**Kick-off: refrigerated buffet cart**

Canteens and hotels want to serve cold salads by self-service without building in a cold counter. We will make them a mobile refrigerated buffet cart, with chilled refills stored inside. Plan for 500 a year.

**Food**
- Twelve GN 1/3 pans (EN 631: rim 325 x 176 mm), 150 mm deep, holding 50 kg in all.
- Refills: at least 0.5 m2 of shelf, carrying 70 kg in total.
- Food loaded cold stays at 5 °C or below in a room at 24 °C and 60% humidity. The outside stays dry.
- Food can be covered outside service. Spills are caught and can be cleaned out without tools.

**Guests**
- Trays slide along one long side. Some sites want that on the refill side, others on the opposite side.
- The tray rail takes 25 kg at any one place.
- The far edge of the furthest pan is at most 1,015 mm (40 in) from the rail's outer edge.
- A clear guard protects the food. Its lower edge is 250 to 350 mm above the deck.

**Site**
- The deck lines up with serving counters 940 mm high.
- The cart stands in a bay 1,750 mm long, and passes endways through a 1,200 mm doorway with its rail on.
- Empty mass is at most 155 kg, so that two people can push it up a ramp.
- It stays put on a level floor when parked.
- Supply is a 115 V, 60 Hz outlet for a NEMA 5-15 plug. Input is at most 500 W, as other equipment shares the circuit.
- There is no water supply or floor drain.

**Staff**
- Access to the refills opens at least 90 degrees and shuts by itself.

Processes and suppliers are open. Please report any target you can't meet.

---

**1. What sizes the cart**

The pans, the guest's reach and the bay fix the plan. I size the structure above the brief: 400 N on each of two shelves, 300 N at one place on the rail and 600 N in the pans. With no floor drain, the cart must evaporate its own meltwater.

**2. Twelve pans within reach**

- One row is 12 x 177 = 2,124 mm long, too long for the bay.
- Two rows of six are 652 mm deep. With 115 mm of deck in front and a 277 mm rail, the far edge is at 1,044 mm, over the limit.
- Three rows of four are 530 mm deep and put it at 922 mm.

I choose three rows of four. Three loose divider bars and the well's end ledges carry the pan ends, with about 9 mm of flat ledge under each end of a centred rim. The deck becomes 1,535 x 750 mm.

**3. Where the machinery goes**

The bought condensing unit is 430 x 320 x 260 mm. Stood end-on beside the store, it takes 370 mm with its insulated wall. In a cart that fills the bay this leaves 1,210 x 434 mm of shelf, or 0.525 m2. That passes, but adds 190 mm of cabinet to a cart short of mass allowance.

Instead, the store's floor steps up over the unit at the rear. Two shelves of 695 x 434 mm give 0.60 m2. The price is a lower floor only 258 mm deep.

**4. One cold air stream for pans and refills**

A refrigerated plate round the well would need a second one for the store. Two fans and one finned coil serve both. Air rises behind a slotted trough, passes between and under the pans, and returns through the store. The trough holds spills 28 mm deep below its slots and lifts out. Pan rims close the well, so every place must be filled.

The coil has 200 fins of 116 x 90 mm: less their tube holes, 200 x 2 x 0.00985 = 3.9 m2. The unit is rated 550 W at -10 °C; I estimate a load of about 280 W. It uses R290, which is flammable, so switch, relay and overload protector are sealed types.

Meltwater runs down a sloped tray into a pan, where a loop of hot refrigerant dries it. The loop is 316 stainless, against food acids in the water.

**5. Insulation that also holds the shell together**

Loose boards would leave joints and add no stiffness. I pour polyurethane between the skins: 49 mm in the walls and 34 mm in most of each door. At 0.025 W/mK and 20 K, a wall passes 0.025 / 0.049 x 20 = 10 W/m2.

PVC frames separate cold liner from warm shell at the doorways, and a PVC collar does so at the well. The deck and liner are 304 stainless. The face frame is 430, because the door gaskets' magnets must hold on it.

All in steel, the cart would weigh about 171 kg with its cord and leads, 16 kg over the limit. So the bottom and back skins, machine plate, air baffle, pan brackets, wiring box and rear panels are 5052 aluminium: 3,280 cm3 x 5.15 g/cm3 saves 16.9 kg. It is a third as stiff as steel, but these parts can spare that. With 1,400 N of food on the floor, the bottom skin sees 1,400 x 1,276 / 8 / (49 x 690 x 0.8) = 8 MPa, and the floor's skins let it sag 0.55 mm instead of 0.29. The machine plate sees 39 MPa under the condensing unit and sags 2.2 mm. The metal yields at about 160 MPa.

Aluminium can't be welded to steel. An elastic glue joins the laps, with the foam behind them, and six screws hold the machine plate to the rails. These screws also earth the steel shell, as the plate is welded, through baffle and bottom skin, to the earthed wiring box.

**6. Doors under the tray rail**

Two doors hinge at their outer edges and stop 13 mm below the deck's skirt. A spring cartridge in each shuts it; a peg stops it at 110 degrees. The common type holds a door open past 90, so I order one without the hold-open. The door weighs 63 N and rubs on its washer and pins with 63 x 0.3 x 9.25 + 2 x 35 x 0.3 x 4 = 260 N mm, or 0.26 N m; the cartridge must give at least 0.5 N m at every angle. A recessed pull runs along the top; it leaves only 15 mm of foam behind it, and 9 mm at the gasket's channel.

**7. A rail for either side**

Three 16 x 2 mm tubes run between end brackets. Spanning 1,529 mm, one tube under 300 N would see 300 x 1,529 / 4 / 275 = 417 MPa, far above 304's yield of about 210. Two supports between cut the longest span to 537 mm and the stress to 146 MPa.

A support's web is 3 mm thick. About half-way out it is 24.5 mm high and sees 300 x 131 / 300 = 131 MPa in plain bending, without counting its flange. For the whole support I estimate 182 MPa, still to be tested. Each bracket has a welded 6 mm root plate with two M6 screws. Backings inside the deck are tapped alike front and rear, and blank screws close the spare holes.

**8. Guard and covers**

The guard is 5 mm acrylic on two stainless uprights and a beam. The canopy weighs about 8 kg; glass of that size would weigh 17. Its lips hang 308 mm above the deck on both long sides, so it suits either rail position. Two clear covers lie on the deck, located by the collar.

**9. Shelves**

Each long rod of a shelf frame carries 200 N over 673 mm: 200 x 673 / 8 / 98.2 = 171 MPa in 10 mm rod, so I use S355. Four hooked clips hold each shelf.

**10. Making 500 a year**

Press tools for large panels are hard to justify at this volume, so sheet is cut flat and folded.

- **Vented panels:** turret punch, with like holes and webs wider than the sheet is thick.
- **Other sheet parts:** laser and brake, one bend radius per thickness, with laps for spot welds or glue.
- **Breakers, collar, retainers, gaskets:** extruded, one section each, mitred.
- **Drip tray and drying pan:** vacuum-formed, with draft and round corners.
- **Canopy and covers:** laser-cut and bent hot; holes oversize for heat growth.
- **Coil:** pressed fins, bent copper tubes expanded into their collars, brazed, then coated.
- **Foam:** poured in a fixture through two ports in the back; fifteen 3 mm holes let the air out.
- **Bought:** condensing unit, fans, controls, castors, door cartridges, magnets, pans, lagging and fasteners.

**11. Order of assembly**

1. Weld the shell, liner, rails and deck with their backings, glue the aluminium skins to the steel and screw the machine plate to the rails; set breakers and collar.
2. Plug the screw holes, lay the cabinet face down and foam it.
3. Fit castors, condensing unit, drying pan, hot loop and lines.
4. Fit drip tray and coil; braze, lag, evacuate and charge.
5. Fit fan housing, wiring and rear panels; test.
6. Build and foam the doors, then hang them.
7. Fit grille, shelves, trough, dividers and pans.
8. Screw on the rail, uprights, beam, end panes and canopy; lay on the covers.

**12. Check against the brief**

| Target | Verdict |
| --- | --- |
| Twelve pans, 50 kg | Seats met; load to be tested |
| Shelf 0.5 m2, 70 kg | Area met, 0.60 m2; load to be tested, though the rods pass by sum |
| 5 °C in a 24 °C room | To be tested |
| Dry outside | Missed: the post between the doors may sweat about 0.7 g/h (estimate). It needs a heating wire behind its face; the wire's watts and its leads' way through the foam are to be worked out, and the watts come on top of the 338 W below |
| Covers; spills | Met: the covers span 1,410 x 624 mm over a well of 1,312 x 536; the trough holds 28 mm of spill and lifts out by hand |
| Rail on either side | Met, the same eight tapped holes front and rear |
| Rail 25 kg | To be tested |
| Reach 1,015 mm | Met, 922 mm |
| Guard edge 250 to 350 mm | Met on the long sides, 308 mm; missed at the ends, where the panes reach down to 14 mm. The buyer has to be asked whether they may; if not, they must end 250 to 350 mm up, with their lower screws moved |
| Deck 940 mm | Met, drawn 940 mm above the floor |
| Bay 1,750 mm | Met, about 1,590 mm with castors and brake levers swung out |
| Doorway 1,200 mm | Met, 1,052 mm over rail and cord grip |
| Mass 155 kg | Not shown: 171 - 16.9 = about 154 kg (estimate). With only 1 kg in hand, the parts must be summed one by one before release and the first cart must be weighed; aluminium door skins and pulls would take out another 5.4 kg |
| Stays put | To be tested; the two front castors have brakes |
| Supply, 500 W | Met by ratings in steady running: 295 + 2 x 20 + 3 = 338 W, without the post's heating wire; cooling down from warm is to be tested |
| No drain | To be tested: drying rate |
| Doors 90 degrees, self-closing | Angle met, 110; self-closing to be tested, with at least 0.5 N m from the cartridge against about 0.26 N m of friction. Staff have to hold the door while loading |

Weak spots:

- With the full 300 N on an outer corner of the rail, the deck's backing comes near yield beside one screw. This stays open: I have to work out its margin, and thicken the 3 mm backing if that is too small.
- The well's rear ledge hangs on the foam's bond. If it sags about 1 mm, the trough takes the load; the load test of the pans has to prove both.
- Shelves are wider than the 656 mm clear doorways and go in tilted.
- The guard overhangs the front pans by 112 mm; this is still to be checked against local food-shield rules.
- Capillary bore, refrigerant charge and foam shot are to be confirmed on the first unit.

I have yet to draw the heated post: the model below lacks it. It answers a target of the brief, so I won't release the cart before it is in.

design.py (build123d, millimetres) builds the pieces and their assembly, and ends with product, the parts list, where each made piece names the folder of its shop programs. Its other words: bodies: what moves as one, the first standing still; joins: how the copies of a body hold; joints: a tree, each at 0 in the pose drawn; loose: taken away before the rest moves; stops: copies that meet at the end of a range; rolls: how it runs on the floor; cables: drawn only; order: each copy with the way it comes from, and how far; show: about six seconds of the product at work; along: threaded on before the wire is fixed; in_place: wound, tied or threaded where it sits; carries: the load of its use; yearly: how many are made in a year; spec: the ratings, loads, sizes and flows of such a product. Part 1 of 3:

FILE: design.py
from functools import cache
from math import radians, tan
from build123d import *

# Cabinet. Its one-off panels share one origin: on the floor, under the middle of the deck.
WIDTH, DEPTH, TOP, SKIRT = 1535, 750, 940, 55
DECK_X, BACK, EAVE = WIDTH / 2, DEPTH / 2, TOP - SKIRT
FRONT, BASE, UNDER = -315, 130, 215  # face of the cabinet, top of the castors, underside of the store
SKIN, SHEET, LIGHT, HEAVY, BACKING, PLATE = 0.8, 1, 1.5, 2, 3, 6  # sheet thicknesses
SIDE, TUCK, RETURN_W = DECK_X - SKIN, 12, 32  # the sides tuck inside the deck's skirt, which is turned under at front and rear
LAP = 20  # spot-welded or glued flanges
PILOT, CLEAR = 3.4, 4.8  # holes for 4.2 tapping screws
WALL = 50  # foam, with its skin
STEP_Y, STEP_Z = 45, 425  # machine room
ROOM_X, ROOM_FRONT, ROOM_BACK = SIDE - WALL, FRONT + WALL, BACK - WALL
ROOM = [(ROOM_FRONT + SKIN, UNDER + WALL), (STEP_Y - WALL, UNDER + WALL), (STEP_Y - WALL, STEP_Z + WALL), (ROOM_BACK, STEP_Z + WALL), (ROOM_BACK, EAVE)]
ROOM_STEP, ROOM_REAR = STEP_Z + WALL + SKIN, ROOM_BACK - SKIN
OPEN_X, OPEN_Z, OPEN_W, OPEN_H = 375, 556, 660, 558  # door openings
BREAKER_T, BREAKER_LIP = 2, 8
HEEL_Y, HEEL_Z = 360, 205  # step in the rear edge of the sides
VENT_AT, VENT_D, VENT_PITCH, VENT_COUNT = (250, 319), 10, 20, (11, 9)
GRILLE_TOP, GRILLE_Y = 208, FRONT + 2 * SKIN
SLOT_W, SLOT_H, SLOT_Z, SLOT_PITCH, SLOT_LAST, SLOT_GAPS = 5.5, 58, 167, 9.5, 79, (26, 69)
RAIL_X, RAIL_Y = 638, (GRILLE_Y + SKIN, HEEL_Y)
TRAY_Z = 158  # top of the machine plate
PANEL_SPLIT = 500  # service cover to control panel
POUR_X, POUR_Z, POUR_D, BLEED_D, BLEED_PITCH, BLEED_COUNT = 725, 655, 25, 3, (300, 150), (5, 3)  # the foam's ways in and the air's ways out

# Castors: 100 wheel, plate holes 80 x 60 for M8
WHEEL_D, WHEEL_W, TRAIL, CASTOR_HOLES, CASTOR_T, BRAKE_TURN = 100, 32, 30, (80, 60), 3, 28
CASTOR_X, WHEELBASE, SWIVEL = 700, 574, -30
CASTOR_Y = (sum(RAIL_Y) - WHEELBASE) / 2, (sum(RAIL_Y) + WHEELBASE) / 2
AXLE_Z = WHEEL_D / 2 - BASE

# Doors
DOOR_X, DOOR_Z, DOOR_FACE, DOOR_BACK = (10, 765), (221, 872), -368, -330
PULL_Y, PULL_Z, PULL_LIP = -349, (815, 840), 22  # recess wall, the slope under it, the lip before it
PIVOT_X, PIVOT_Y, PIVOT_D, DOOR_SWING = 750, -356, 8, 110
PEG_D, PEG_R, PEG_ANGLE, FLANGE_W, WASHER_T = 10, 21, 90, 22, 2.5  # door stop, the closer's flange and the thrust washer
HINGE_W, BLOCK_L, BLOCK_H, BLOCK_PILOT, PIN_L, CLOSER_D, CLOSER_L = 28, 48, 20, 3.3, 22, 14, 140
STRAP_X, STRAP_W, STRAP_HOLES = -10, 46, ((-12, 56), (12, 56), (0, 128))  # tail of the foot hinge, from the pivot
SEAL_IN, SEAL_W, SEAL_H = 13, 22, FRONT - DOOR_BACK + 0.3  # the shut door presses the gasket's bellows in
MOUTH, BARB, RETAINER_W, RETAINER_H, RETAINER_T = 4, 0.7, 11, 9, 1.5  # slot for the gasket's dart
MAGNET_W, MAGNET_T, PANEL_T = 9, 3, 1.5
DOOR_IN = DOOR_Z[0] + SKIN, DOOR_Z[1] - LIGHT
SEAL_X, SEAL_Z = DOOR_X[1] - DOOR_X[0] - 2 * (SKIN + SEAL_IN), DOOR_IN[1] - DOOR_IN[0] - 2 * SEAL_IN
HINGE_Z = EAVE - SKIN - PLATE

# Well, for twelve GN 1/3 pans (EN 631: rim 325 x 176), 150 deep
PAN_L, PAN_W, PAN_H, PAN_RIM, BAY = 325, 176, 150, 12, 327
WELL_Y, WELL_L, WELL_W, LEDGE, COLLAR_T, COLLAR_W, COLLAR_H = 5, 1312, 536, 12, 2, 18, 6
LEDGE_X, LEDGE_Y = WELL_L / 2 - LEDGE, WELL_W / 2 - LEDGE  # the liner's top flanges carry the trough
TROUGH_H, DUCT_SLOT, DUCT_PITCH, DUCT_COUNT = 159, (45, 20), (60, 40), (20, 3)
DIVIDER_W, DIVIDER_H, DIVIDER_X = 24, 20, (-BAY, 0, BAY)
COVER_L, COVER_GAP, COVER_TOP, COVER_FOOT, COVER_H, COVER_T, COVER_PLAY = 704, 2, 285, 312, 30, 3, 3
HANDLE_L, HANDLE_H, HANDLE_D, HANDLE_R = 96, 36, 10, 16

# Guard
POST_W, POST_D, POST_TOP, POST_FOOT, BEAM_H, GUARD_PITCH = 150, 25, 1415, 897, 25, 55
ACRYLIC, RIDGE_Y, GUARD_Y, GUARD_Z, GUARD_LIP, PANE_FOOT = 5, 95, 372, 1278, 30, 954
PANE_X, PAD_T = DECK_X + HEAVY + ACRYLIC, 1.2  # nylon washers lie between the acrylic and its fasteners
CLIP_L, CLIP_H, CLIP_Z, CLIP_HOLE = 44, 18, 1260, 29

# Tray slide
SLIDE_OUT, SLIDE_RISE, ARM_T, ARM_W, ARM_TIP, SUPPORT_X, SUPPORT_TIP = 277, 3, 3, 22, 25, 270, 12
TUBE_D, TUBE_WALL, TUBE_OUT, TUBE_DROP = 16, 2, (75, 169, 263), 12
ROOT_W, ROOT_H, ROOT_HOLES = 66, 44, (46, 33)  # plate at the root of each arm and support; its holes' pitch and height

# Shelves
SHELF_L, SHELF_W, SHELF_AT, SHELF_ROD, SHELF_R = 695, 434, (355.5, -34.5, 555), 10, 15
WIRE_D, WIRE_PITCH, WIRES = 5, 42, 16
STRIP_L, STRIP_Z, STRIP_CROWN, STRIP_H, STRIP_W, STRIP_SLOT, STRIP_PITCH, STRIP_SLOTS = 140, 550, 16, 10, 36, (3.5, 12), 25, 5
HOOK_T = 3

# Cooling
UNIT_AT, UNIT_W, UNIT_L, UNIT_H, UNIT_HOLES = (-330, 210, TRAY_Z), 320, 430, 260, (370, 290)
UNIT_FAN_AT = (100 - UNIT_L / 2, 0, 140)
SUCTION_AT, LIQUID_AT = (UNIT_L / 2, -147, 140), (UNIT_L / 2, 147, 80)  # the unit's 3/8 and 1/4 inch stubs
HOT_AT, COOLED_AT = (UNIT_L / 2, 75, 70), (UNIT_L / 2, -112, 70)  # 5/16 inch stubs: from the compressor, and back to the condenser
FIN_T, FIN_PITCH, FINS, FIN_W, FIN_H, FIN_HOLE, PACKS = 0.25, 3, 20, 116, 90, 7.9, 10  # the fins leave the press in stacks
PACK_L = FINS * FIN_PITCH
COIL_Y, COIL_Z, COIL_X, COIL_PITCH, COIL_COLS, COIL_ROWS, PLATE_COLLAR = 260, 580, PACKS * PACK_L / 2, 30, 4, 3, 2
SOCKET, COIL_END = 10, COIL_X + 25  # lap of the brazed joints, open ends of the hairpins
HAIRPIN, RETURN, TAIL, LIQUID, SLEEVE, CAPILLARY = (7.94, 0.7), (6.35, 0.7), (9.52, 0.7), (4.76, 0.8), (6.35, 1.6), (3, 1.1)  # diameter, wall
PIPE_R, LOOP_X, LOOP_TURNS, LINES_X, LINES_GAP = 20, (36, 116), 4, -70, (HAIRPIN[0] + LIQUID[0]) / 2
CHASE_AT, CHASE_D, CHASE_WALL, CHASE_LEADS, CHASE_LIQUID, LEADS_D, PLUG_T = (515, 229), 63, 2, (0, 16), (-20, 12), 6, 20
LINES_Z, SUCTION_JOINT_Z, LIQUID_JOINT_Z = 250, 290, 340  # the two joints that are brazed in the cabinet are staggered
SPREAD_X, SPREAD_Z = 430, (518, 490)  # the exchanger's seams end where the liquid line and the capillary leave the suction pipe
LAGGING, LAGGING_X = (25, 6), (420, -45)  # from over the drip tray to where the vapour has warmed
HOOD_X, HOOD_Y, HOOD_TOP, HOOD_LIP, HOOD_SLOT, FAN_SLOT = 639, 195, 695, 62, (10, 42), (8, 100)
FAN_X, FAN_S, FAN_T, FAN_HOLES = 150, 120, 38, 105  # 120 mm fan
DRIP, DRIP_X, DRAIN_X, DRAIN_D, DRAIN_WALL, FORMED, DRAFT = (830, 127, 16), 60, 150, 12, 1.5, 1.5, 5
TAPE_W, TAPE_T, REST_W, REST_T, REST_X = 50, 1.1, 20, 6, 395  # elastic bonds under the drip tray's drain and ends; it grows more with heat than the liner
DRIP_Z = ROOM_STEP + TAPE_T
DRY_PAN, DRY_RIM, HOT_X, HOT_Z = (420, 260, 40), 16, (20, 340), TRAY_Z + 10  # the hot-gas loop and the drain end under the water
DRY_AT = (sum(HOT_X) / 2, 190, TRAY_Z + DRY_PAN[2] - FORMED)
JAW_L, JAW_T, JAW_W, JAW_TIP, JAW_BARB, JAW_PITCH = 14, 3, 8, 7, 0.4, 130  # clips for the far end of the hot-gas loop

# Electrics
BOX_X, BOX_Y, BOX_Z = (555, 725), 265, (235, STEP_Z)
CONTROL_AT, CONTROL_CUT, SWITCH_AT, SWITCH_CUT, GLAND_AT = (610, BACK + LIGHT, 370), (71, 29), (700, BACK + LIGHT, 370), (19.2, 13), (650, BACK + LIGHT, 262)
LID_X, LID_Z = (610, 690), (262, 405)  # the lid's screws in the box's lower flange, and in its side flanges
BLOCK_AT, PLUG_AT = (610, BOX_Y + SHEET, 300), (620, 520, 13)
PROBE_AT, GROMMET_AT, GROMMET_D = (COIL_X, 215, 524), (COIL_X, 215, 665), 10

X, Y, Z = Vector(1, 0, 0), Vector(0, 1, 0), Vector(0, 0, 1)
BOTH = (1, -1)
LOW = (Align.CENTER, Align.CENTER, Align.MIN)


def facing(point, way):
    return Plane(point, z_dir=way).location


def nuts(places, grip):
    return [place * Location((0, 0, -grip), (180, 0, 0)) for place in places]


def raised(places, high):
    return [place * Pos(Z=high) for place in places]


def at(places, part):
    return [place * part for place in places]


def slide_z(out):
    return TOP + out * tan(radians(SLIDE_RISE))


# Places of the pieces that repeat; a screw's place is under its head
CASTORS = [Pos(s * CASTOR_X, y, BASE) for y in CASTOR_Y for s in BOTH]
FORKS = [place * Rot(Z=SWIVEL) for place in CASTORS]
CASTOR_BOLTS = [place * hole * facing(-CASTOR_T * Z, -Z) for place in CASTORS for hole in GridLocations(*CASTOR_HOLES, 2, 2)]
UNIT_BOLTS = [Pos(UNIT_AT) * hole * Pos(Z=HEAVY) for hole in GridLocations(*UNIT_HOLES, 2, 2)]
PLATE_Y = 90, 210, 330
PLATE_SCREWS = [facing((s * (RAIL_X - HEAVY), y, BASE + 12), -s * X) for s in BOTH for y in PLATE_Y]  # machine plate to rails
GRILLE_SCREWS = [facing((x, FRONT + 44, UNDER - SKIN), -Z) for x in (-570, -190, 190, 570)]
REAR_SCREWS = [facing((x, BACK + (SKIN if x < PANEL_SPLIT else LIGHT), z), Y) for z in (STEP_Z + 12, BASE + 12) for x in (-600, -60, 470, 530, 615)]
LID_HOLES = [(x, BOX_Z[0] - LAP / 2) for x in LID_X] + [(x, z) for x in (BOX_X[0] - LAP / 2, BOX_X[1] + LAP / 2) for z in LID_Z]
LID_SCREWS = [facing((x, BACK + LIGHT, z), Y) for x, z in LID_HOLES]
TURNED = [Rot(Z=0), Rot(Z=180)]
SUPPORTS = [Pos(), Pos(X=-2 * SUPPORT_X)]
ROOTS = [Location((s * (DECK_X - ARM_T - ROOT_W / 2), -BACK, EAVE + 2 * ARM_T), (90, 0, 0)) for s in BOTH]  # between the bends of the arms
ROOTS += [place * Location((SUPPORT_X - ARM_W / 2, -BACK, EAVE), (90, 0, 0)) for place in SUPPORTS]
ROOT_SCREWS = [Pos(s * ROOT_HOLES[0] / 2, ROOT_HOLES[1], PLATE) for s in BOTH]
SLIDE_SCREWS = [root * hole for root in ROOTS for hole in ROOT_SCREWS]
BLANK_SCREWS = [facing((-screw.position.X, BACK, screw.position.Z), Y) for screw in SLIDE_SCREWS]  # the slide also fits the rear
SOLE_SCREWS = [Pos(754, k * 60, TOP + PLATE) for k in BOTH]  # inside the upright
POST_SCREWS = [turn * screw for turn in TURNED for screw in [facing((DECK_X + HEAVY, k * GUARD_PITCH, 909), X) for k in BOTH] + SOLE_SCREWS]
PANE_SCREWS = [facing((s * PANE_X, k * GUARD_PITCH, z), s * X) for z in (1385, 982) for s in BOTH for k in BOTH]
RIDGE_SCREWS = [Pos(s * 732, k * GUARD_PITCH, POST_TOP + ACRYLIC) for s in BOTH for k in BOTH]
CLIPS = [Location((s * PANE_X, k * GUARD_Y, CLIP_Z), (0, 0, turn)) for s, k, turn in [(1, 1, 0), (-1, 1, 90), (-1, -1, 180), (1, -1, 270)]]
CLIP_HOLES = [facing((LIGHT, -CLIP_HOLE, 0), X), facing((-CLIP_HOLE, LIGHT, 0), Y)]
CLIP_SCREWS = [place * hole for place in CLIPS for hole in CLIP_HOLES]
DECK_PLUGS = [Pos(s * x, k * (BACK - 22), TOP) for x in (SUPPORT_X, 748) for s in BOTH for k in BOTH]
POUR_PLUGS = [facing((s * POUR_X, BACK, POUR_Z), Y) for s in BOTH]
TOP_HINGES = [Location((s * PIVOT_X, PIVOT_Y, HINGE_Z), (0, 0, 90 - 90 * s)) for s in BOTH]
TOP_HOLES = [facing((-x, 0, 0), -Z) for x in (45, 85)]
TOP_SCREWS = [place * hole for place in TOP_HINGES for hole in TOP_HOLES]
FOOT_HINGES = [Location((s * PIVOT_X, PIVOT_Y, UNDER - PLATE / 2), (0, 90 - 90 * s, 0)) for s in BOTH]
SEATS = [Pos(s * PIVOT_X, PIVOT_Y, UNDER) for s in BOTH]
STRAPS = [Pos(s * (PIVOT_X + STRAP_X), PIVOT_Y, UNDER) for s in BOTH]
FOOT_SCREWS = [place * facing((*hole, -PLATE), -Z) for place in STRAPS for hole in STRAP_HOLES]
CLOSERS = [Pos(s * PIVOT_X, PIVOT_Y, DOOR_Z[0]) for s in BOTH]
CLOSER_HOLES = [facing((-x, 0, -HEAVY), -Z) for x in (34, 48)]
CLOSER_BACKINGS = [place * Rot(Z=turn) for place, turn in zip(CLOSERS, (0, 180))]
CLOSER_SCREWS = [place * hole for place in CLOSER_BACKINGS for hole in CLOSER_HOLES]
BLOCKS = [Location((s * PIVOT_X, PIVOT_Y, DOOR_Z[1] - LIGHT), (0, 0, 90 - 90 * s)) for s in BOTH]
BLOCK_HOLES = [Pos(-x, 0, LIGHT) for x in (15, 28)]
BLOCK_SCREWS = [place * hole for place in BLOCKS for hole in BLOCK_HOLES]
DOOR_BACKS = [Location((s * sum(DOOR_X) / 2, DOOR_BACK, sum(DOOR_IN) / 2), (-90, 0, 0)) for s in BOTH]
OPENINGS = [Location((s * OPEN_X, FRONT, OPEN_Z), (90, 0, 0)) for s in BOTH]
WELL = Pos(0, WELL_Y, EAVE)
PANS = [WELL * Pos(Z=SHEET) * place for place in GridLocations(BAY, PAN_W + 1, 4, 3)]
COVERS = [Pos(s * (COVER_L + COVER_GAP) / 2, WELL_Y, TOP) for s in BOTH]
COVER_ENDS = [Location((s * COVER_L / 2, 0, 0), (0, 0, 90 - 90 * s)) for s in BOTH]
END_HOLES = [Pos(-10, y, COVER_H) for y in (15 - COVER_TOP, 0, COVER_TOP - 15)]
COVER_HOLES = [end * hole for end in COVER_ENDS for hole in END_HOLES]
HANDLE_HOLES = [facing((s * HANDLE_L / 2, 0, COVER_H - COVER_T), -Z) for s in BOTH]
SHELVES = [Pos(s * SHELF_AT[0], *SHELF_AT[1:]) * turn for s, turn in zip(BOTH, TURNED)]
STRIPS = [Location((s * x, y, STRIP_Z), (0, 0, 90 + s * turn)) for x, y, turn in
          [(ROOM_X - SKIN, -205, 90), (ROOM_X - SKIN, 135, 90), (25, ROOM_FRONT + SKIN, 0), (25, HOOD_Y, 180)] for s in BOTH]
FANS = [Location((s * FAN_X, COIL_Y, HOOD_TOP - SKIN), (180, 0, 0)) for s in BOTH]
FAN_SCREWS = [Pos(s * FAN_X, COIL_Y, HOOD_TOP) * hole for s in BOTH for hole in PolarLocations(FAN_HOLES / 2 ** 0.5, 2, 45)]
HOOD_SCREWS = [place for x in (-350, 350) for place in (facing((x, ROOM_REAR - SKIN, HOOD_TOP + HOOD_LIP - 12), -Y), Pos(x, HOOD_Y - 12, ROOM_STEP + SKIN))]
COIL_SCREWS = [facing((s * (COIL_X + 13), ROOM_REAR - SHEET, z), -Y) for s in BOTH for z in (525, 665)]
TRAY_PADS = [Pos(DRIP_X + s * REST_X, COIL_Y, ROOM_STEP) for s in BOTH]
DRY_ENDS = [Pos(DRY_AT) * turn * Pos(X=(DRY_PAN[0] - DRY_RIM) / 2) for turn in TURNED]
DRY_SCREWS = [end * Pos(Z=FORMED) for end in DRY_ENDS]
TERMINALS = Location(BLOCK_AT, (-90, 0, 0))
STRIP_SCREWS = [TERMINALS * Pos(s * 12, 0, 3) for s in BOTH]
EARTHS = [TERMINALS * Pos(X=x) for x in (60, 80, 100)] + [Location((COIL_X + SHEET, COIL_Y, 670), (0, 90, 0))]  # cord, unit, and both ends of the liner's bond
GROMMETS = [facing(point, X) for point in (GROMMET_AT, (BOX_X[0], 290, 395), (BOX_X[0], 330, 300))]
PADS = nuts(GRILLE_SCREWS + HOOD_SCREWS, 2 * SKIN) + nuts(COIL_SCREWS, SKIN + SHEET)


def tube_at(col, row, x=COIL_END):
    return Vector(x, COIL_Y + (col - (COIL_COLS - 1) / 2) * COIL_PITCH, COIL_Z + (row - (COIL_ROWS - 1) / 2) * COIL_PITCH)


CIRCUIT = [tube_at(col, row) for row in range(COIL_ROWS) for col in range(COIL_COLS)[::BOTH[1 - row % 2]]]  # from the bottom up, so that liquid stays in the coil
COIL_HOLES = [facing((0, tube.Y, tube.Z), X) for tube in CIRCUIT]
HAIRPINS = [Pos((a + b) / 2) for a, b in zip(CIRCUIT[::2], CIRCUIT[1::2])]
RETURNS = [Plane((a + b) / 2 - SOCKET * X, x_dir=-X, z_dir=X.cross(b - a)).location for a, b in zip(CIRCUIT[1::2], CIRCUIT[2::2])]
INLET, OUTLET = CIRCUIT[0], CIRCUIT[-1]
HOT, COOLED, SUCTION, DRIER = [Vector(UNIT_AT) + Vector(stub) - SOCKET * X for stub in (HOT_AT, COOLED_AT, SUCTION_AT, LIQUID_AT)]


def exchanger(y, *xz):
    """Points in the plane of the suction pipe, or y behind it: the liquid is soldered along the vapour, and warms it."""
    return [Vector(x, OUTLET.Y + y, z) for x, z in xz]


LOOP_STEP = (OUTLET.Y + LINES_GAP - INLET.Y) / (4 * LOOP_TURNS + 1)
LOOP_PATH = [Vector(COIL_END + LOOP_X[k % 4 > 1], INLET.Y + k * LOOP_STEP, (INLET, OUTLET)[k % 4 in (1, 2)].Z) for k in range(4 * LOOP_TURNS + 2)]
CORNERS = (CHASE_AT[0], OUTLET.Z), (CHASE_AT[0], LINES_Z)
RISER = Vector(CHASE_AT) + Vector(CHASE_LIQUID)  # the liquid rises apart from the suction pipe, so that a torch gets round both joints
CAPILLARY_PATH = [INLET, *LOOP_PATH, *exchanger(LINES_GAP, CORNERS[0], (CHASE_AT[0], SPREAD_Z[0])), RISER + SPREAD_Z[1] * Z, RISER + (LIQUID_JOINT_Z - 2 * SOCKET) * Z]
TAIL_PATH = [OUTLET - SOCKET * X, *exchanger(0, CORNERS[0], (CHASE_AT[0], SUCTION_JOINT_Z))]
SUCTION_PATH = [SUCTION, Vector(LINES_X, SUCTION.Y, SUCTION.Z), *exchanger(0, (LINES_X, LINES_Z), CORNERS[1]), TAIL_PATH[-1] + SOCKET * Z]
LIQUID_PATH = [DRIER, Vector(LINES_X, DRIER.Y, DRIER.Z), *exchanger(LINES_GAP, (LINES_X, LINES_Z), (SPREAD_X, LINES_Z)), RISER + LINES_Z * Z, RISER + LIQUID_JOINT_Z * Z]
LAGGING_PATH = exchanger(2, (LAGGING_X[0], OUTLET.Z), *CORNERS, (LAGGING_X[1], LINES_Z))
HOT_LEG = [(HOT.X, HOT.Z), (HOT_X[0], HOT.Z), (HOT_X[0], HOT_Z), (HOT_X[1], HOT_Z)]

HOT_PATH = [Vector(x, HOT.Y, z) for x, z in HOT_LEG] + [Vector(x, COOLED.Y, z) for x, z in HOT_LEG[::-1]]
LOOP_CLIPS = [Pos(HOT_X[1], (HOT.Y + COOLED.Y + s * JAW_PITCH) / 2, HOT_Z) for s in BOTH]


def frame(places, length, width):
    """The two sides of a mitred frame that are this long, each with its +y outward."""
    return [place * Rot(Z=turn + (90 if length < width else 0)) * Pos(Y=width / 2) for place in places for turn in (0, 180)]


# Features, each added to the part that is being built

def push(sketch, plane, span, mode=Mode.ADD):
    """Extrudes a sketch between two coordinates across its plane."""
    start, end = sorted(-s if plane == Plane.XZ else s for s in span)
    extrude(plane.offset(start) * sketch, end - start, dir=plane.z_dir, mode=mode)


def slab(plane, points, span, mode=Mode.ADD, holes=()):
    push(Face(Wire.make_polygon(points), [hole.wire() for hole in holes]), plane, span, mode)


def block(xs, ys, zs, mode=Mode.ADD):
    slab(Plane.XY, [(xs[0], ys[0]), (xs[1], ys[0]), (xs[1], ys[1]), (xs[0], ys[1])], zs, mode)

def fold(plane, points, span, t=SKIN):
    """Folded sheet, t thick to the left of the points, with inside radii of t."""
    path = [Vector(p) for p in points]
    normals = [Z.cross(b - a).normalized() for a, b in zip(path, path[1:])]
    corners = list(zip(normals[:1] + normals, normals + normals[-1:]))
    other = [p + (a + b) * t / (1 + a.dot(b)) for p, (a, b) in zip(path, corners)]
    with BuildSketch() as section:
        Polygon(path + other[::-1], align=None)
        for p, q, (a, b) in list(zip(path, other, corners))[1:-1]:
            outside, inside = (p, q) if a.cross(b).Z > 0 else (q, p)
            fillet(section.vertices().sort_by_distance(inside)[0], t)
            fillet(section.vertices().sort_by_distance(outside)[0], 2 * t)
    push(section.sketch, plane, span)


def symmetric(half):
    return half + [(-u, v) for u, v in reversed(half)]


def both(size):
    return -size, size


def pierce(places, d, reach=12):
    with Locations(*places):
        Hole(d / 2, reach)


def window(places, length, width, reach=6):
    with Locations(*places):
        Box(length, width, 2 * reach, mode=Mode.SUBTRACT)


def mirrored(part):
    return part.mirror(Plane.YZ)


def mitred(outline, length, holes=()):
    """A profile (y, z) along x, mitred at both ends for a frame that lies toward -y."""
    with BuildPart() as part:
        slab(Plane.YZ, outline, both(length / 2 + 30))
        for hole in holes:
            slab(Plane.YZ, hole, both(length), Mode.SUBTRACT)
        slab(Plane.XY, [(30 - length / 2, -30), (length / 2 - 30, -30), (length / 2 + 30, 30), (-30 - length / 2, 30)], both(99), Mode.INTERSECT)
    return part.part


def bent(points, radius, d, wall=0):
    with BuildPart() as part:
        with BuildLine() as path:
            FilletPolyline(points, radius=radius)
        with BuildSketch(Plane(points[0], z_dir=Vector(points[1]) - Vector(points[0]))):
            Circle(d / 2)
            if wall:
                Circle(d / 2 - wall, mode=Mode.SUBTRACT)
        sweep(path=path.line)
    return part.part


def straight(length, d, wall=0):
    with BuildPart() as part:
        with BuildSketch():
            Circle(d / 2)
            if wall:
                Circle(d / 2 - wall, mode=Mode.SUBTRACT)
        extrude(amount=length)
    return part.part


# Cabinet

@cache
def make_right_side():
    front, rear, top = FRONT + 3 * SKIN, BACK - 3 * SKIN, EAVE + TUCK
    vents = [Pos(VENT_AT) * place * Circle(VENT_D / 2) for place in GridLocations(VENT_PITCH, VENT_PITCH, *VENT_COUNT)]
    with BuildPart() as part:
        fold(Plane.XY, [(SIDE - LAP, FRONT + SKIN), (SIDE, FRONT + SKIN), (SIDE, FRONT + LAP)], (UNDER, EAVE - 2))
        fold(Plane.XY, [(SIDE, BACK - 10), (SIDE, BACK - SKIN), (SIDE - LAP, BACK - SKIN)], (HEEL_Z, EAVE - 2))
        slab(Plane.YZ, [(front, BASE), (HEEL_Y, BASE), (HEEL_Y, HEEL_Z), (rear, HEEL_Z), (rear, top), (front, top)], (SIDE - SKIN, SIDE), holes=vents)
    return part.part


@cache
def make_left_side():
    return mirrored(make_right_side())


@cache
def make_bottom_skin():
    front, rear, x = FRONT + SKIN, BACK - SKIN, SIDE - SKIN
    with BuildPart() as part:
        fold(Plane.YZ, [(front + 2 * SKIN, UNDER), (STEP_Y, UNDER), (STEP_Y, STEP_Z), (rear - 2 * SKIN, STEP_Z)], both(x - 2 * SKIN))
        fold(Plane.YZ, [(front, UNDER + LAP), (front, UNDER), (0, UNDER)], both(x - 2 * LAP - 5))
        fold(Plane.YZ, [(BACK - LAP, STEP_Z), (rear, STEP_Z), (rear, STEP_Z + LAP + 4)], both(x - LAP - 2))
        for z, span in ((UNDER, (FRONT + 6, STEP_Y - 6)), (STEP_Z, (STEP_Y + 6, BACK - 6))):
            fold(Plane.XZ, [(-x, z + LAP), (-x, z), (x, z), (x, z + LAP)], span)
        block(both(x), (STEP_Y - SKIN, STEP_Y), (UNDER + 2 * SKIN, STEP_Z - SKIN))  # the riser reaches the sides
        pierce(FOOT_SCREWS, 6.6)
        pierce(GRILLE_SCREWS, CLEAR)
        pierce(REAR_SCREWS, PILOT)
        service_holes(STEP_Z)
    return part.part


def service_holes(z):
    pierce([Pos(*CHASE_AT, z)], CHASE_D + 0.4, WALL / 2 + 1)
    pierce([Pos(DRAIN_X, COIL_Y, z)], DRAIN_D + 0.6, WALL / 2 + 1)


def make_back_skin():  # the cabinet is foamed face down, through a port over each end wall
    with BuildPart() as part:
        fold(Plane.YZ, [(BACK, STEP_Z), (BACK, EAVE), (BACK - RETURN_W, EAVE)], both(SIDE - 1))
        pierce(REAR_SCREWS, PILOT)
        pierce(POUR_PLUGS, POUR_D)
        pierce([Location((0, BACK, POUR_Z), (90, 0, 0)) * hole for hole in GridLocations(*BLEED_PITCH, *BLEED_COUNT)], BLEED_D)  # the foam arrives here last, and stops them
    return part.part


def make_face_frame():  # the gaskets' magnets hold on it
    with BuildPart() as part:
        fold(Plane.YZ, [(5 - BACK, EAVE - SKIN), (FRONT, EAVE - SKIN), (FRONT, UNDER)], both(SIDE - 0.2))
        window(OPENINGS, OPEN_W + 0.4, OPEN_H + 0.4)
        pierce(TOP_SCREWS, 6.6)
    return part.part


@cache
def make_deck():  # its four corners are welded shut and grained
    with BuildPart() as part:
        fold(Plane.YZ, symmetric([(BACK - RETURN_W, EAVE), (BACK, EAVE), (BACK, TOP)]), both(DECK_X - 2 * SKIN))
        fold(Plane.XZ, symmetric([(DECK_X, EAVE), (DECK_X, TOP)]), both(BACK - 2 * SKIN))
        window([Pos(0, WELL_Y, TOP)], WELL_L + 2 * COLLAR_T + 1, WELL_W + 2 * COLLAR_T + 1)
        pierce(SLIDE_SCREWS + BLANK_SCREWS + POST_SCREWS + TOP_SCREWS, 6.6)
        pierce(DECK_PLUGS, 10)
    return part.part


def make_deck_angle():  # tapped for the slide and the upper hinges
    with BuildPart() as part:
        fold(Plane.YZ, [(SKIN - BACK, TOP - 3), (SKIN - BACK, EAVE + SKIN), (RETURN_W - BACK, EAVE + SKIN)], both(DECK_X - 4), BACKING)
        pierce(SLIDE_SCREWS + TOP_SCREWS, 6)
    return part.part


def make_post_backing():  # tapped for the upright's tongue and sole; it stands on the side's edge
    with BuildPart() as part:
        fold(Plane.XZ, [(SIDE, EAVE + TUCK), (SIDE, TOP - SKIN), (SIDE - 85, TOP - SKIN)], both(125), BACKING)
        pierce(POST_SCREWS, 6)
    return part.part


def make_hinge_backing():  # long, to spread the door's weight on the foam
    with BuildPart() as part:
        block(both(STRAP_W / 2), (44, 264), (SKIN, SKIN + BACKING))
        pierce(STRAP_HOLES, 6)
    return part.part


@cache
def make_screw_pad():  # gives a tapping screw its thread behind a thin skin
    with BuildPart() as part:
        Box(25, 25, HEAVY, align=LOW)
        pierce([Pos()], PILOT)
    return part.part


@cache
def make_liner():
    with BuildPart() as part:
        fold(Plane.YZ, ROOM + [(WELL_Y + LEDGE_Y, EAVE)], both(ROOM_X - SKIN))
        pierce(HOOD_SCREWS + COIL_SCREWS, CLEAR)
        service_holes(ROOM_STEP)
    return part.part


def make_right_liner_end():
    top = EAVE - 2 * SKIN
    with BuildPart() as part:
        slab(Plane.YZ, ROOM[:-1] + [(ROOM_BACK, top), (ROOM[0][0], top)], (ROOM_X - SKIN, ROOM_X))
        fold(Plane.XZ, [(ROOM_X, EAVE - LAP), (ROOM_X, EAVE), (LEDGE_X, EAVE)], (WELL_Y - LEDGE_Y, WELL_Y + LEDGE_Y))
    return part.part


def make_left_liner_end():
    return mirrored(make_right_liner_end())


def make_inner_frame():
    with BuildPart() as part:
        fold(Plane.YZ, [(WELL_Y - LEDGE_Y, EAVE), (ROOM_FRONT, EAVE), (ROOM_FRONT, UNDER + WALL)], both(ROOM_X))
        window(OPENINGS, OPEN_W + 0.4, OPEN_H + 0.4, 2 * WALL)
    return part.part


BREAKER = [(0, 0), (BREAKER_LIP, 0), (BREAKER_LIP, BREAKER_T), (-BREAKER_T, BREAKER_T), (-BREAKER_T, -WALL - 2), (0, -WALL - 2)]
COLLAR = [(0, 0), (COLLAR_T, 0), (COLLAR_T, SKIRT + COLLAR_H - COLLAR_T), (COLLAR_W - COLLAR_T, SKIRT + COLLAR_H - COLLAR_T), (COLLAR_W - COLLAR_T, SKIRT),
          (COLLAR_W, SKIRT), (COLLAR_W, SKIRT + COLLAR_H), (0, SKIRT + COLLAR_H)]


def make_long_breaker():
    return mitred(BREAKER, OPEN_W)


def make_short_breaker():
    return mitred(BREAKER, OPEN_H)


def make_long_collar():  # rim of the well, under the covers; plastic, to keep the cold off the deck
    return mitred(COLLAR, WELL_L)


def make_short_collar():
    return mitred(COLLAR, WELL_W)


def make_pipe_sleeve():
    return straight(WALL + 6, CHASE_D, CHASE_WALL)


PLUG_HOLES = {LAGGING[0] - 1: (0, LAGGING_PATH[0].Y - CHASE_AT[1]), LEADS_D: CHASE_LEADS, CAPILLARY[0]: CHASE_LIQUID}


def make_pipe_plug():  # closes the sleeve, tight on the lagging, the capillary and the leads
    with BuildPart() as part:
        Cylinder(CHASE_D / 2 - CHASE_WALL + 0.5, PLUG_T, align=LOW)
        for d, centre in PLUG_HOLES.items():
            pierce([centre], d, 30)
    return part.part


def make_cabinet_foam():
    inner, rear = FRONT + SKIN, BACK - SKIN
    skins = [make_right_side(), make_left_side(), make_bottom_skin(), make_back_skin(), make_face_frame(), make_deck(), make_liner()]
    backings = at(TURNED, make_deck_angle()) + at(TURNED, make_post_backing()) + at(STRAPS, make_hinge_backing()) + at(PADS, make_screw_pad())
    with BuildPart() as part:
        slab(Plane.YZ, [(inner, UNDER + SKIN), (STEP_Y - SKIN, UNDER + SKIN), (STEP_Y - SKIN, STEP_Z + SKIN), (rear, STEP_Z + SKIN), (rear, TOP - SKIN),
                        (SKIN - BACK, TOP - SKIN), (SKIN - BACK, EAVE), (inner, EAVE)], both(SIDE - SKIN))
        slab(Plane.YZ, [(ROOM_FRONT, UNDER + WALL)] + ROOM[1:] + [(ROOM_FRONT, EAVE)], both(ROOM_X), Mode.SUBTRACT)
        window([WELL], WELL_L + 2 * COLLAR_T, WELL_W + 2 * COLLAR_T, SKIRT)
        window(OPENINGS, OPEN_W, OPEN_H, WALL)
        pierce([Pos(*CHASE_AT, STEP_Z)], CHASE_D, WALL + 1)
        pierce([Pos(DRAIN_X, COIL_Y, STEP_Z)], DRAIN_D + 0.6, WALL + 1)
        add(skins, mode=Mode.SUBTRACT)
        add(backings, mode=Mode.SUBTRACT)
        pierce(SLIDE_SCREWS + BLANK_SCREWS + POST_SCREWS + TOP_SCREWS + FOOT_SCREWS + GRILLE_SCREWS + REAR_SCREWS + HOOD_SCREWS + COIL_SCREWS, 7, 15)  # left by waxed plugs, which stand in the screw holes while the foam rises
        pierce(DECK_PLUGS, 12, 10)
        pierce(POUR_PLUGS, POUR_D + 2, 11)  # left by the fixture's stoppers
    return part.part.solids().sort_by(SortBy.VOLUME)[-1]


def make_base_rail():
    half, x = (RAIL_Y[1] - RAIL_Y[0]) / 2, SIDE - SKIN - CASTOR_X
    inner, high = RAIL_X - CASTOR_X, UNDER - BASE - HEAVY
    with BuildPart() as part:
        fold(Plane.XZ, [(inner - 23, high), (inner, high), (inner, 0), (x, 0), (x, high)], both(half), HEAVY)
        pierce([Pos(Y=y - sum(RAIL_Y) / 2) * hole for y in CASTOR_Y for hole in GridLocations(*CASTOR_HOLES, 2, 2)], 9)
        pierce([facing((inner, s * (y - sum(RAIL_Y) / 2), 12), X) for y in PLATE_Y for s in BOTH], PILOT)  # the same rail fits either side
    return part.part


def make_rail_cap():  # closes the rear end of a rail
    with BuildPart() as part:
        fold(Plane.YZ, [(HEEL_Y + SKIN, BASE), (HEEL_Y + SKIN, HEEL_Z - SKIN), (BACK, HEEL_Z - SKIN)], both((SIDE - RAIL_X) / 2))
    return part.part


def make_machine_plate():
    with BuildPart() as part:
        fold(Plane.YZ, [(BACK, BASE), (BACK, TRAY_Z), (STEP_Y, TRAY_Z), (STEP_Y, BASE)], both(RAIL_X - 2 * HEAVY), HEAVY)
        fold(Plane.XZ, [(RAIL_X, BASE), (RAIL_X, TRAY_Z), (-RAIL_X, TRAY_Z), (-RAIL_X, BASE)], (STEP_Y + 2 * HEAVY, BACK - 2 * HEAVY), HEAVY)
        pierce(UNIT_BOLTS, 9)
        pierce(PLATE_SCREWS, CLEAR)
        pierce(REAR_SCREWS, PILOT)
    return part.part


def make_air_baffle():  # keeps the condenser's warm air from its intake
    x = UNIT_AT[0] - UNIT_L / 2 - 0.5
    with BuildPart() as part:
        fold(Plane.XZ, [(x - LAP, TRAY_Z), (x, TRAY_Z), (x, STEP_Z), (x - LAP, STEP_Z)], (STEP_Y + 2, BACK - 2))
        window([Location((x, UNIT_AT[1], TRAY_Z + UNIT_FAN_AT[2]), (0, 90, 0))], 226, 226)
    return part.part


def make_wiring_box():  # round all terminals; its flanges turn outward, so that the lid's screws miss the leads
    (x0, x1), (z0, z1), bend, rim = BOX_X, BOX_Z, 2 * SHEET, BACK - SHEET
    with BuildPart() as part:
        fold(Plane.XY, [(x0 - LAP, rim), (x0, rim), (x0, BOX_Y), (x1, BOX_Y), (x1, rim), (x1 + LAP, rim)], (z0 + bend, z1 - bend), SHEET)
        fold(Plane.YZ, [(BACK, z1), (BOX_Y, z1), (BOX_Y, z0), (rim, z0), (rim, z0 - LAP)], (x0 + bend, x1 - bend), SHEET)
        pierce(LID_SCREWS, PILOT)
        pierce(STRIP_SCREWS, 2.3)
        pierce(EARTHS, 4.5)
        pierce(GROMMETS, GROMMET_D)
    return part.part


def make_toe_grille():
    neck, slot = RAIL_X - 30, Rectangle(SLOT_W, SLOT_H)
    slots = [Pos(k * SLOT_PITCH, SLOT_Z) * slot for k in range(-SLOT_LAST, SLOT_LAST + 1) if abs(k) not in SLOT_GAPS]
    with BuildPart() as part:
        fold(Plane.YZ, [(FRONT + 56, UNDER), (GRILLE_Y, UNDER), (GRILLE_Y, GRILLE_TOP)], both(neck))
        fold(Plane.YZ, [(GRILLE_Y, BASE + 5), (GRILLE_Y, BASE), (FRONT + 30, BASE)], both(RAIL_X - 1))  # beyond it the ends bear on the rails
        pierce(GRILLE_SCREWS, CLEAR)
        slab(Plane.XZ, symmetric([(SIDE, BASE + 2 * SKIN), (SIDE, GRILLE_TOP)]), (GRILLE_Y, GRILLE_Y + SKIN), holes=slots)
    return part.part


def make_service_cover():
    vents = [Pos(x, 317) * place * Rectangle(*FAN_SLOT) for x, count in ((-655, 11), (60, 44)) for place in GridLocations(16, 108, count, 2)]  # intake, outlet
    with BuildPart() as part:
        slab(Plane.XZ, [(-RAIL_X, BASE), (PANEL_SPLIT - 1, BASE), (PANEL_SPLIT - 1, STEP_Z + 24), (2 - SIDE, STEP_Z + 24), (2 - SIDE, HEEL_Z), (-RAIL_X, HEEL_Z)], (BACK, BACK + SKIN), holes=vents)
        pierce(REAR_SCREWS, CLEAR)
    return part.part


def make_control_panel():  # lid of the wiring box, thick enough for a pull on the cord
    with BuildPart() as part:
        slab(Plane.XZ, [(PANEL_SPLIT, BASE), (RAIL_X, BASE), (RAIL_X, HEEL_Z), (SIDE - 2, HEEL_Z), (SIDE - 2, STEP_Z + 24), (PANEL_SPLIT, STEP_Z + 24)], (BACK, BACK + LIGHT))
        window([Location(CONTROL_AT, (-90, 0, 0))], *CONTROL_CUT)
        window([Location(SWITCH_AT, (-90, 0, 0))], *SWITCH_CUT)
        pierce([facing(GLAND_AT, Y)], 16.2)
        pierce(REAR_SCREWS + LID_SCREWS, CLEAR)
    return part.part


# Doors

DOOR_SECTION = [(PULL_Y, DOOR_Z[1] - LIGHT), (PULL_Y, PULL_Z[1]), (DOOR_FACE, PULL_Z[0]), (DOOR_FACE, DOOR_Z[0]), (DOOR_BACK, DOOR_Z[0])]


@cache
def make_right_door_skin():
    (x0, x1), top, bend = DOOR_X, DOOR_Z[1] - LIGHT, 2 * SKIN
    cheek = [(DOOR_FACE + bend, DOOR_Z[0] + bend), (DOOR_BACK, DOOR_Z[0] + bend), (DOOR_BACK, top), *DOOR_SECTION[:2], (DOOR_FACE + bend, PULL_Z[0] + 2)]
    with BuildPart() as part:
        fold(Plane.YZ, [(PULL_Y + 10, top)] + DOOR_SECTION, (x0 + bend, x1 - bend))
        fold(Plane.XY, [(x0, DOOR_BACK), (x0, DOOR_FACE), (x1, DOOR_FACE), (x1, DOOR_BACK)], (DOOR_Z[0] + bend, PULL_Z[0] - bend))
        slab(Plane.YZ, cheek, (x0, x0 + SKIN))
        slab(Plane.YZ, cheek, (x1 - SKIN, x1))
        pierce(CLOSERS[:1], CLOSER_D + 0.4)
        pierce(CLOSER_SCREWS, CLEAR)
    return part.part


def make_left_door_skin():
    return mirrored(make_right_door_skin())


def make_right_door_pull():
    with BuildPart() as part:
        fold(Plane.YZ, [(DOOR_BACK, DOOR_Z[1]), (DOOR_FACE, DOOR_Z[1]), (DOOR_FACE, DOOR_Z[1] - PULL_LIP)], DOOR_X, LIGHT)
        pierce(BLOCKS[:1], PIVOT_D + 1)
        pierce(BLOCK_SCREWS, 4.6)
    return part.part


def make_left_door_pull():
    return mirrored(make_right_door_pull())


SLOT_IN, SLOT_OUT = RETAINER_W / 2 - RETAINER_T, RETAINER_W / 2

DART_SLOT = symmetric([(MOUTH / 2, 0), (MOUTH / 2, -RETAINER_T), (SLOT_IN, -RETAINER_T), (SLOT_IN, RETAINER_T - RETAINER_H)])
RETAINER = [(SEAL_IN, 1 - RETAINER_H), (SEAL_IN, 0), *DART_SLOT, (-SEAL_IN, 0), (-SEAL_IN, -RETAINER_T), (-SLOT_OUT, -RETAINER_T), (-SLOT_OUT, -RETAINER_H),
            (SLOT_OUT, -RETAINER_H), (SLOT_OUT, -RETAINER_T), (SEAL_IN - RETAINER_T, -RETAINER_T), (SEAL_IN - RETAINER_T, 1 - RETAINER_H)]


def make_long_retainer():  # laps the door's skin and its liner, and holds the gasket's barbs
    return mitred(RETAINER, SEAL_X)


def make_short_retainer():
    return mitred(RETAINER, SEAL_Z)


def make_door_liner():
    with BuildPart() as part:
        block(both(SEAL_X / 2 - SLOT_OUT - 0.5), both(SEAL_Z / 2 - SLOT_OUT - 0.5), (-RETAINER_T - PANEL_T, -RETAINER_T))
    return part.part


def make_closer_backing():
    with BuildPart() as part:
        block((-58, 12), both(10), (SKIN, SKIN + HEAVY))
        pierce([Pos()], CLOSER_D + 0.4)
        pierce(CLOSER_HOLES, PILOT)
    return part.part

@cache
def make_right_door_foam():
    with BuildPart() as part:
        slab(Plane.YZ, DOOR_SECTION[:-1] + [(DOOR_BACK - RETAINER_T, z) for z in (DOOR_Z[0], DOOR_IN[1])], (DOOR_X[0] + 2 * SKIN, DOOR_X[1] - 2 * SKIN))
        add([make_right_door_skin(), DOOR_BACKS[0] * make_door_liner(), CLOSER_BACKINGS[0] * make_closer_backing()], mode=Mode.SUBTRACT)
        add(at(frame(DOOR_BACKS[:1], SEAL_X, SEAL_Z), make_long_retainer()) + at(frame(DOOR_BACKS[:1], SEAL_Z, SEAL_X), make_short_retainer()), mode=Mode.SUBTRACT)
        pierce(CLOSERS[:1], CLOSER_D, CLOSER_L)
        pierce(CLOSER_SCREWS, 5, 12)
    return part.part.solids().sort_by(SortBy.VOLUME)[-1]


def make_left_door_foam():
    return mirrored(make_right_door_foam())


DART = [(0.8, -6.5), (MOUTH / 2 + BARB, -RETAINER_T), (MOUTH / 2 - 0.1, -RETAINER_T), (MOUTH / 2 - 0.1, 0)]  # a hollow arrowhead
BELLOWS = [(SEAL_W / 2, 0), (SEAL_W / 2, 3), (7.5, 5.5), (10, 8), (MAGNET_W / 2 + 1, SEAL_H - 1 - MAGNET_T), (MAGNET_W / 2 + 1, SEAL_H)]  # lets the magnet follow the cabinet
GASKET = symmetric(DART + BELLOWS)
GASKET_HOLES = [symmetric([(SEAL_W / 2 - 1, 1), (SEAL_W / 2 - 1, 2.5), (6, 5.5), (8.5, 8), (MAGNET_W / 2 + 0.5, SEAL_H - 2 - MAGNET_T)]),
                symmetric([(MAGNET_W / 2, SEAL_H - 1 - MAGNET_T), (MAGNET_W / 2, SEAL_H - 1)]), symmetric([(0.3, -5), (1.2, -2.4), (1, 0)])]


def make_long_gasket():
    return mitred(GASKET, SEAL_X, GASKET_HOLES)


def make_short_gasket():
    return mitred(GASKET, SEAL_Z, GASKET_HOLES)


def make_magnet(length):
    with BuildPart() as part:
        block(both(length / 2 - MAGNET_W), both(MAGNET_W / 2), (SEAL_H - 1 - MAGNET_T, SEAL_H - 1))
    return part.part


def make_pivot_block():
    with BuildPart() as part:
        block((13 - BLOCK_L, 13), both(7), (-BLOCK_H, 0))
        pierce([Pos()], PIVOT_D, BLOCK_H)
        pierce(BLOCK_HOLES, BLOCK_PILOT, 2 * BLOCK_H)
    return part.part


def make_top_hinge():
    with BuildPart() as part:
        with BuildSketch():
            SlotCenterPoint((-42.5, 0), (0, 0), HINGE_W)
            with Locations(*[hole.position for hole in TOP_HOLES]):
                SlotCenterToCenter(4, 6.6, rotation=90, mode=Mode.SUBTRACT)  # to set the door on its gasket
        extrude(amount=PLATE)
        pierce([Pos()], PIVOT_D)
    return part.part


PIN = [(PIVOT_D + 0.04, PLATE), (12, 4.8), (PIVOT_D - 0.1, PIN_L)]  # diameter and length of spigot, collar and journal


def make_hinge_pin():
    (spigot, up), (collar, thick), (journal, down) = PIN
    with BuildPart() as part:
        with BuildSketch(Plane.XZ):
            Polygon((0, up), (0, -thick - down), (journal / 2, -thick - down), (journal / 2, -thick), (collar / 2, -thick), (collar / 2, 0), (spigot / 2, 0), (spigot / 2, up), align=None)
        revolve(axis=Axis.Z)
        ends = part.edges().filter_by(GeomType.CIRCLE).sort_by(Axis.Z)
        chamfer([ends[0], ends[-1]], 0.5)
    return part.part


def make_foot_hinge():
    with BuildPart() as part:
        with BuildSketch():
            with Locations((STRAP_X, 70)):
                RectangleRounded(STRAP_W, 140, 10)
            with Locations((STRAP_X + 2, 11)):
                RectangleRounded(STRAP_W + 4, 58, 10)
            Rectangle(PIVOT_D + 0.2, PIVOT_D + 0.2, mode=Mode.SUBTRACT)  # holds the closer's square
            SlotArc(Edge.make_circle(PEG_R, start_angle=PEG_ANGLE - 5, end_angle=PEG_ANGLE + DOOR_SWING - 0.5), PEG_D + 0.4, mode=Mode.SUBTRACT)  # its end stops the door
        extrude(amount=PLATE / 2, both=True)
        pierce([(STRAP_X + x, y) for x, y in STRAP_HOLES], 6.6)
    return part.part


@cache
def make_right_closer():  # flange with stop peg, and the tube round the spring
    peg, seat = PolarLocations(PEG_R, 1, PEG_ANGLE).locations[0], UNDER + WASHER_T - DOOR_Z[0]
    with BuildPart() as part:
        with BuildSketch(Plane.XY.offset(-HEAVY)):
            SlotCenterPoint((-22.5, 0), (0, 0), FLANGE_W)
        extrude(amount=HEAVY)
        with BuildSketch(Plane.XY.offset(seat)):
            SlotCenterPoint(peg.position / 2, (0, 0), FLANGE_W)  # the thick arm carries the peg, and rides on the washer
        extrude(amount=-seat)
        with Locations(peg * Pos(Z=-10)):
            Cylinder(PEG_D / 2, 10, align=LOW)
        Cylinder(CLOSER_D / 2, CLOSER_L, align=LOW)
        pierce([Pos()], PIVOT_D + 0.1, 30)
        pierce(CLOSER_HOLES, 4.6, 3)
    return part.part


def make_left_closer():
    return mirrored(make_right_closer())


def make_closer_shaft():
    with BuildPart() as part:
        block(both(PIVOT_D / 2), both(PIVOT_D / 2), (-PLATE - 2, 0))
        Cylinder(6.3, WASHER_T - 0.2, align=LOW)
        Cylinder(PIVOT_D / 2, 30, align=LOW)
    return part.part


# Well and covers

def make_trough():  # lifts out; its corners are welded shut, so that it holds spills below its slots
    x, y, lip = LEDGE_X - SHEET, LEDGE_Y - SHEET, LEDGE
    cuts = [2 * SHEET - x] + [d + s * (DIVIDER_W / 2 + 1) for d in DIVIDER_X for s in (-1, 1)] + [x - 2 * SHEET]
    with BuildPart() as part:
        fold(Plane.XZ, [(-x - lip, 0), (-x, 0), (-x, -TROUGH_H), (x, -TROUGH_H), (x, 0), (x + lip, 0)], both(y - 2 * SHEET), SHEET)
        fold(Plane.YZ, [(-y, -SHEET), (-y, -TROUGH_H), (y, -TROUGH_H), (y, -SHEET)], both(x - 2 * SHEET), SHEET)
        for span in zip(cuts[::2], cuts[1::2]):
            fold(Plane.YZ, [(-y - lip, 0), (-y, 0), (-y, -LAP)], span, SHEET)
            fold(Plane.YZ, [(y, -LAP), (y, 0), (y + lip, 0)], span, SHEET)
        for s in BOTH:  # cold air comes from the duct at the rear, passes between and under the pans, and leaves at the front
            window([Location((0, s * y, -TROUGH_H / 2), (90, 0, 0)) * slot for slot in GridLocations(*DUCT_PITCH, *DUCT_COUNT)], *DUCT_SLOT)
    return part.part


def make_divider():
    x, y = DIVIDER_W / 2, WELL_W / 2 - 2
    with BuildPart() as part:
        fold(Plane.XZ, [(x, SHEET - DIVIDER_H), (x, SHEET), (-x, SHEET), (-x, SHEET - DIVIDER_H)], both(y - LEDGE - 2), SHEET)
        block(both(x - 2 * SHEET), both(y), (0, SHEET))
    return part.part


def basin(length, width, height, radius, wall, rim, formed=True):
    """A drafted basin with a flat rim; the rim's underside is at z = 0."""
    with BuildPart() as part:
        with BuildSketch():
            RectangleRounded(length, width, 0.5 if formed else radius + rim / 2)
        extrude(amount=wall)
        for inset, mode in ((0, Mode.ADD), (wall, Mode.SUBTRACT)):
            with BuildPart(mode=mode) as body:
                with BuildSketch(Plane.XY.offset(wall)):
                    RectangleRounded(length - 2 * (rim + inset), width - 2 * (rim + inset), radius - inset)
                extrude(amount=inset - height, taper=DRAFT)
                (fillet if formed else chamfer)(body.edges().group_by(Axis.Z)[0], 6 - inset)
        if formed:
            fillet(part.faces().sort_by(Axis.Z)[-1].inner_wires().edges(), wall)
    return part.part


def make_food_pan():  # GN 1/3
    return basin(PAN_L, PAN_W, PAN_H, 25, 2, PAN_RIM, formed=False)


def make_cover():
    with BuildPart() as part:
        fold(Plane.YZ, [(COVER_FOOT, 3), (COVER_TOP, COVER_H), (-COVER_TOP, COVER_H), (-COVER_FOOT, 3)], both(COVER_L / 2), COVER_T)
        pierce(COVER_HOLES, 5)
        pierce(HANDLE_HOLES, 5.5)
    return part.part


def make_cover_end():
    top, y, rim = COVER_H - COVER_T, COVER_FOOT - 5, WELL_W / 2 + COLLAR_W + 1
    reach = COVER_L + (COVER_GAP - WELL_L) / 2 + COVER_PLAY + HEAVY
    with BuildPart() as part:  # it stands on two feet
        slab(Plane.YZ, symmetric([(rim, COLLAR_H + 0.5), (rim, 0), (y, 0), (y, 2), (COVER_TOP - 1, top - 2 * HEAVY)]), (-HEAVY, 0))
        fold(Plane.XZ, [(0, top - 10), (0, top), (-17, top)], both(COVER_TOP - 5), HEAVY)
        for s in BOTH:  # tabs drop into the corners of the collar
            fold(Plane.XZ, [(-10, top), (-reach, top), (-reach, 0)], (s * (WELL_W / 2 - COVER_PLAY), s * (WELL_W / 2 - 18)), HEAVY)
        pierce(END_HOLES, 4)
    return part.part


HANDLE_PATH = [(-HANDLE_L / 2, 0, 0), (-HANDLE_L / 2, 0, HANDLE_H), (HANDLE_L / 2, 0, HANDLE_H), (HANDLE_L / 2, 0, 0)]
HANDLE_TAP, HANDLE_DRILL = 11, (4.2, 14)  # M5


def make_handle():
    with BuildPart() as part:
        add(bent(HANDLE_PATH, HANDLE_R, HANDLE_D))
        for d, depth in ((5, HANDLE_TAP), HANDLE_DRILL):
            pierce([Pos(HANDLE_PATH[0]), Pos(HANDLE_PATH[-1])], d, depth)
    return part.part


# Guard

def make_upright():
    x, y = DECK_X + HEAVY, POST_W / 2
    with BuildPart() as part:
        fold(Plane.XY, [(x - POST_D, -y), (x, -y), (x, y), (x - POST_D, y)], (TOP, POST_TOP), HEAVY)
        block((DECK_X, x), both(y - 2 * HEAVY), (POST_FOOT, TOP))
        pierce(PANE_SCREWS, 5.5)
        pierce(POST_SCREWS, 6.6, 4)
    return part.part


def make_upright_sole():  # welded into the channel and screwed down on the deck
    with BuildPart() as part:
        block((DECK_X + HEAVY - POST_D, DECK_X), both(POST_W / 2 - HEAVY), (TOP, TOP + PLATE))
        chamfer(part.edges().filter_by(Axis.Z).group_by(Axis.X)[-1], HEAVY)
        pierce(SOLE_SCREWS, 6.6)
    return part.part


def make_beam():
    y, tab = POST_W / 2 - HEAVY - 0.5, POST_TOP - 42
    with BuildPart() as part:
        fold(Plane.YZ, [(y, POST_TOP - BEAM_H), (y, POST_TOP), (-y, POST_TOP), (-y, POST_TOP - BEAM_H)], both(DECK_X - 2 * LIGHT), LIGHT)
        fold(Plane.XZ, symmetric([(DECK_X, tab), (DECK_X, POST_TOP)]), both(y - 2 * LIGHT), LIGHT)
        pierce(PANE_SCREWS + RIDGE_SCREWS, 5.5)
    return part.part
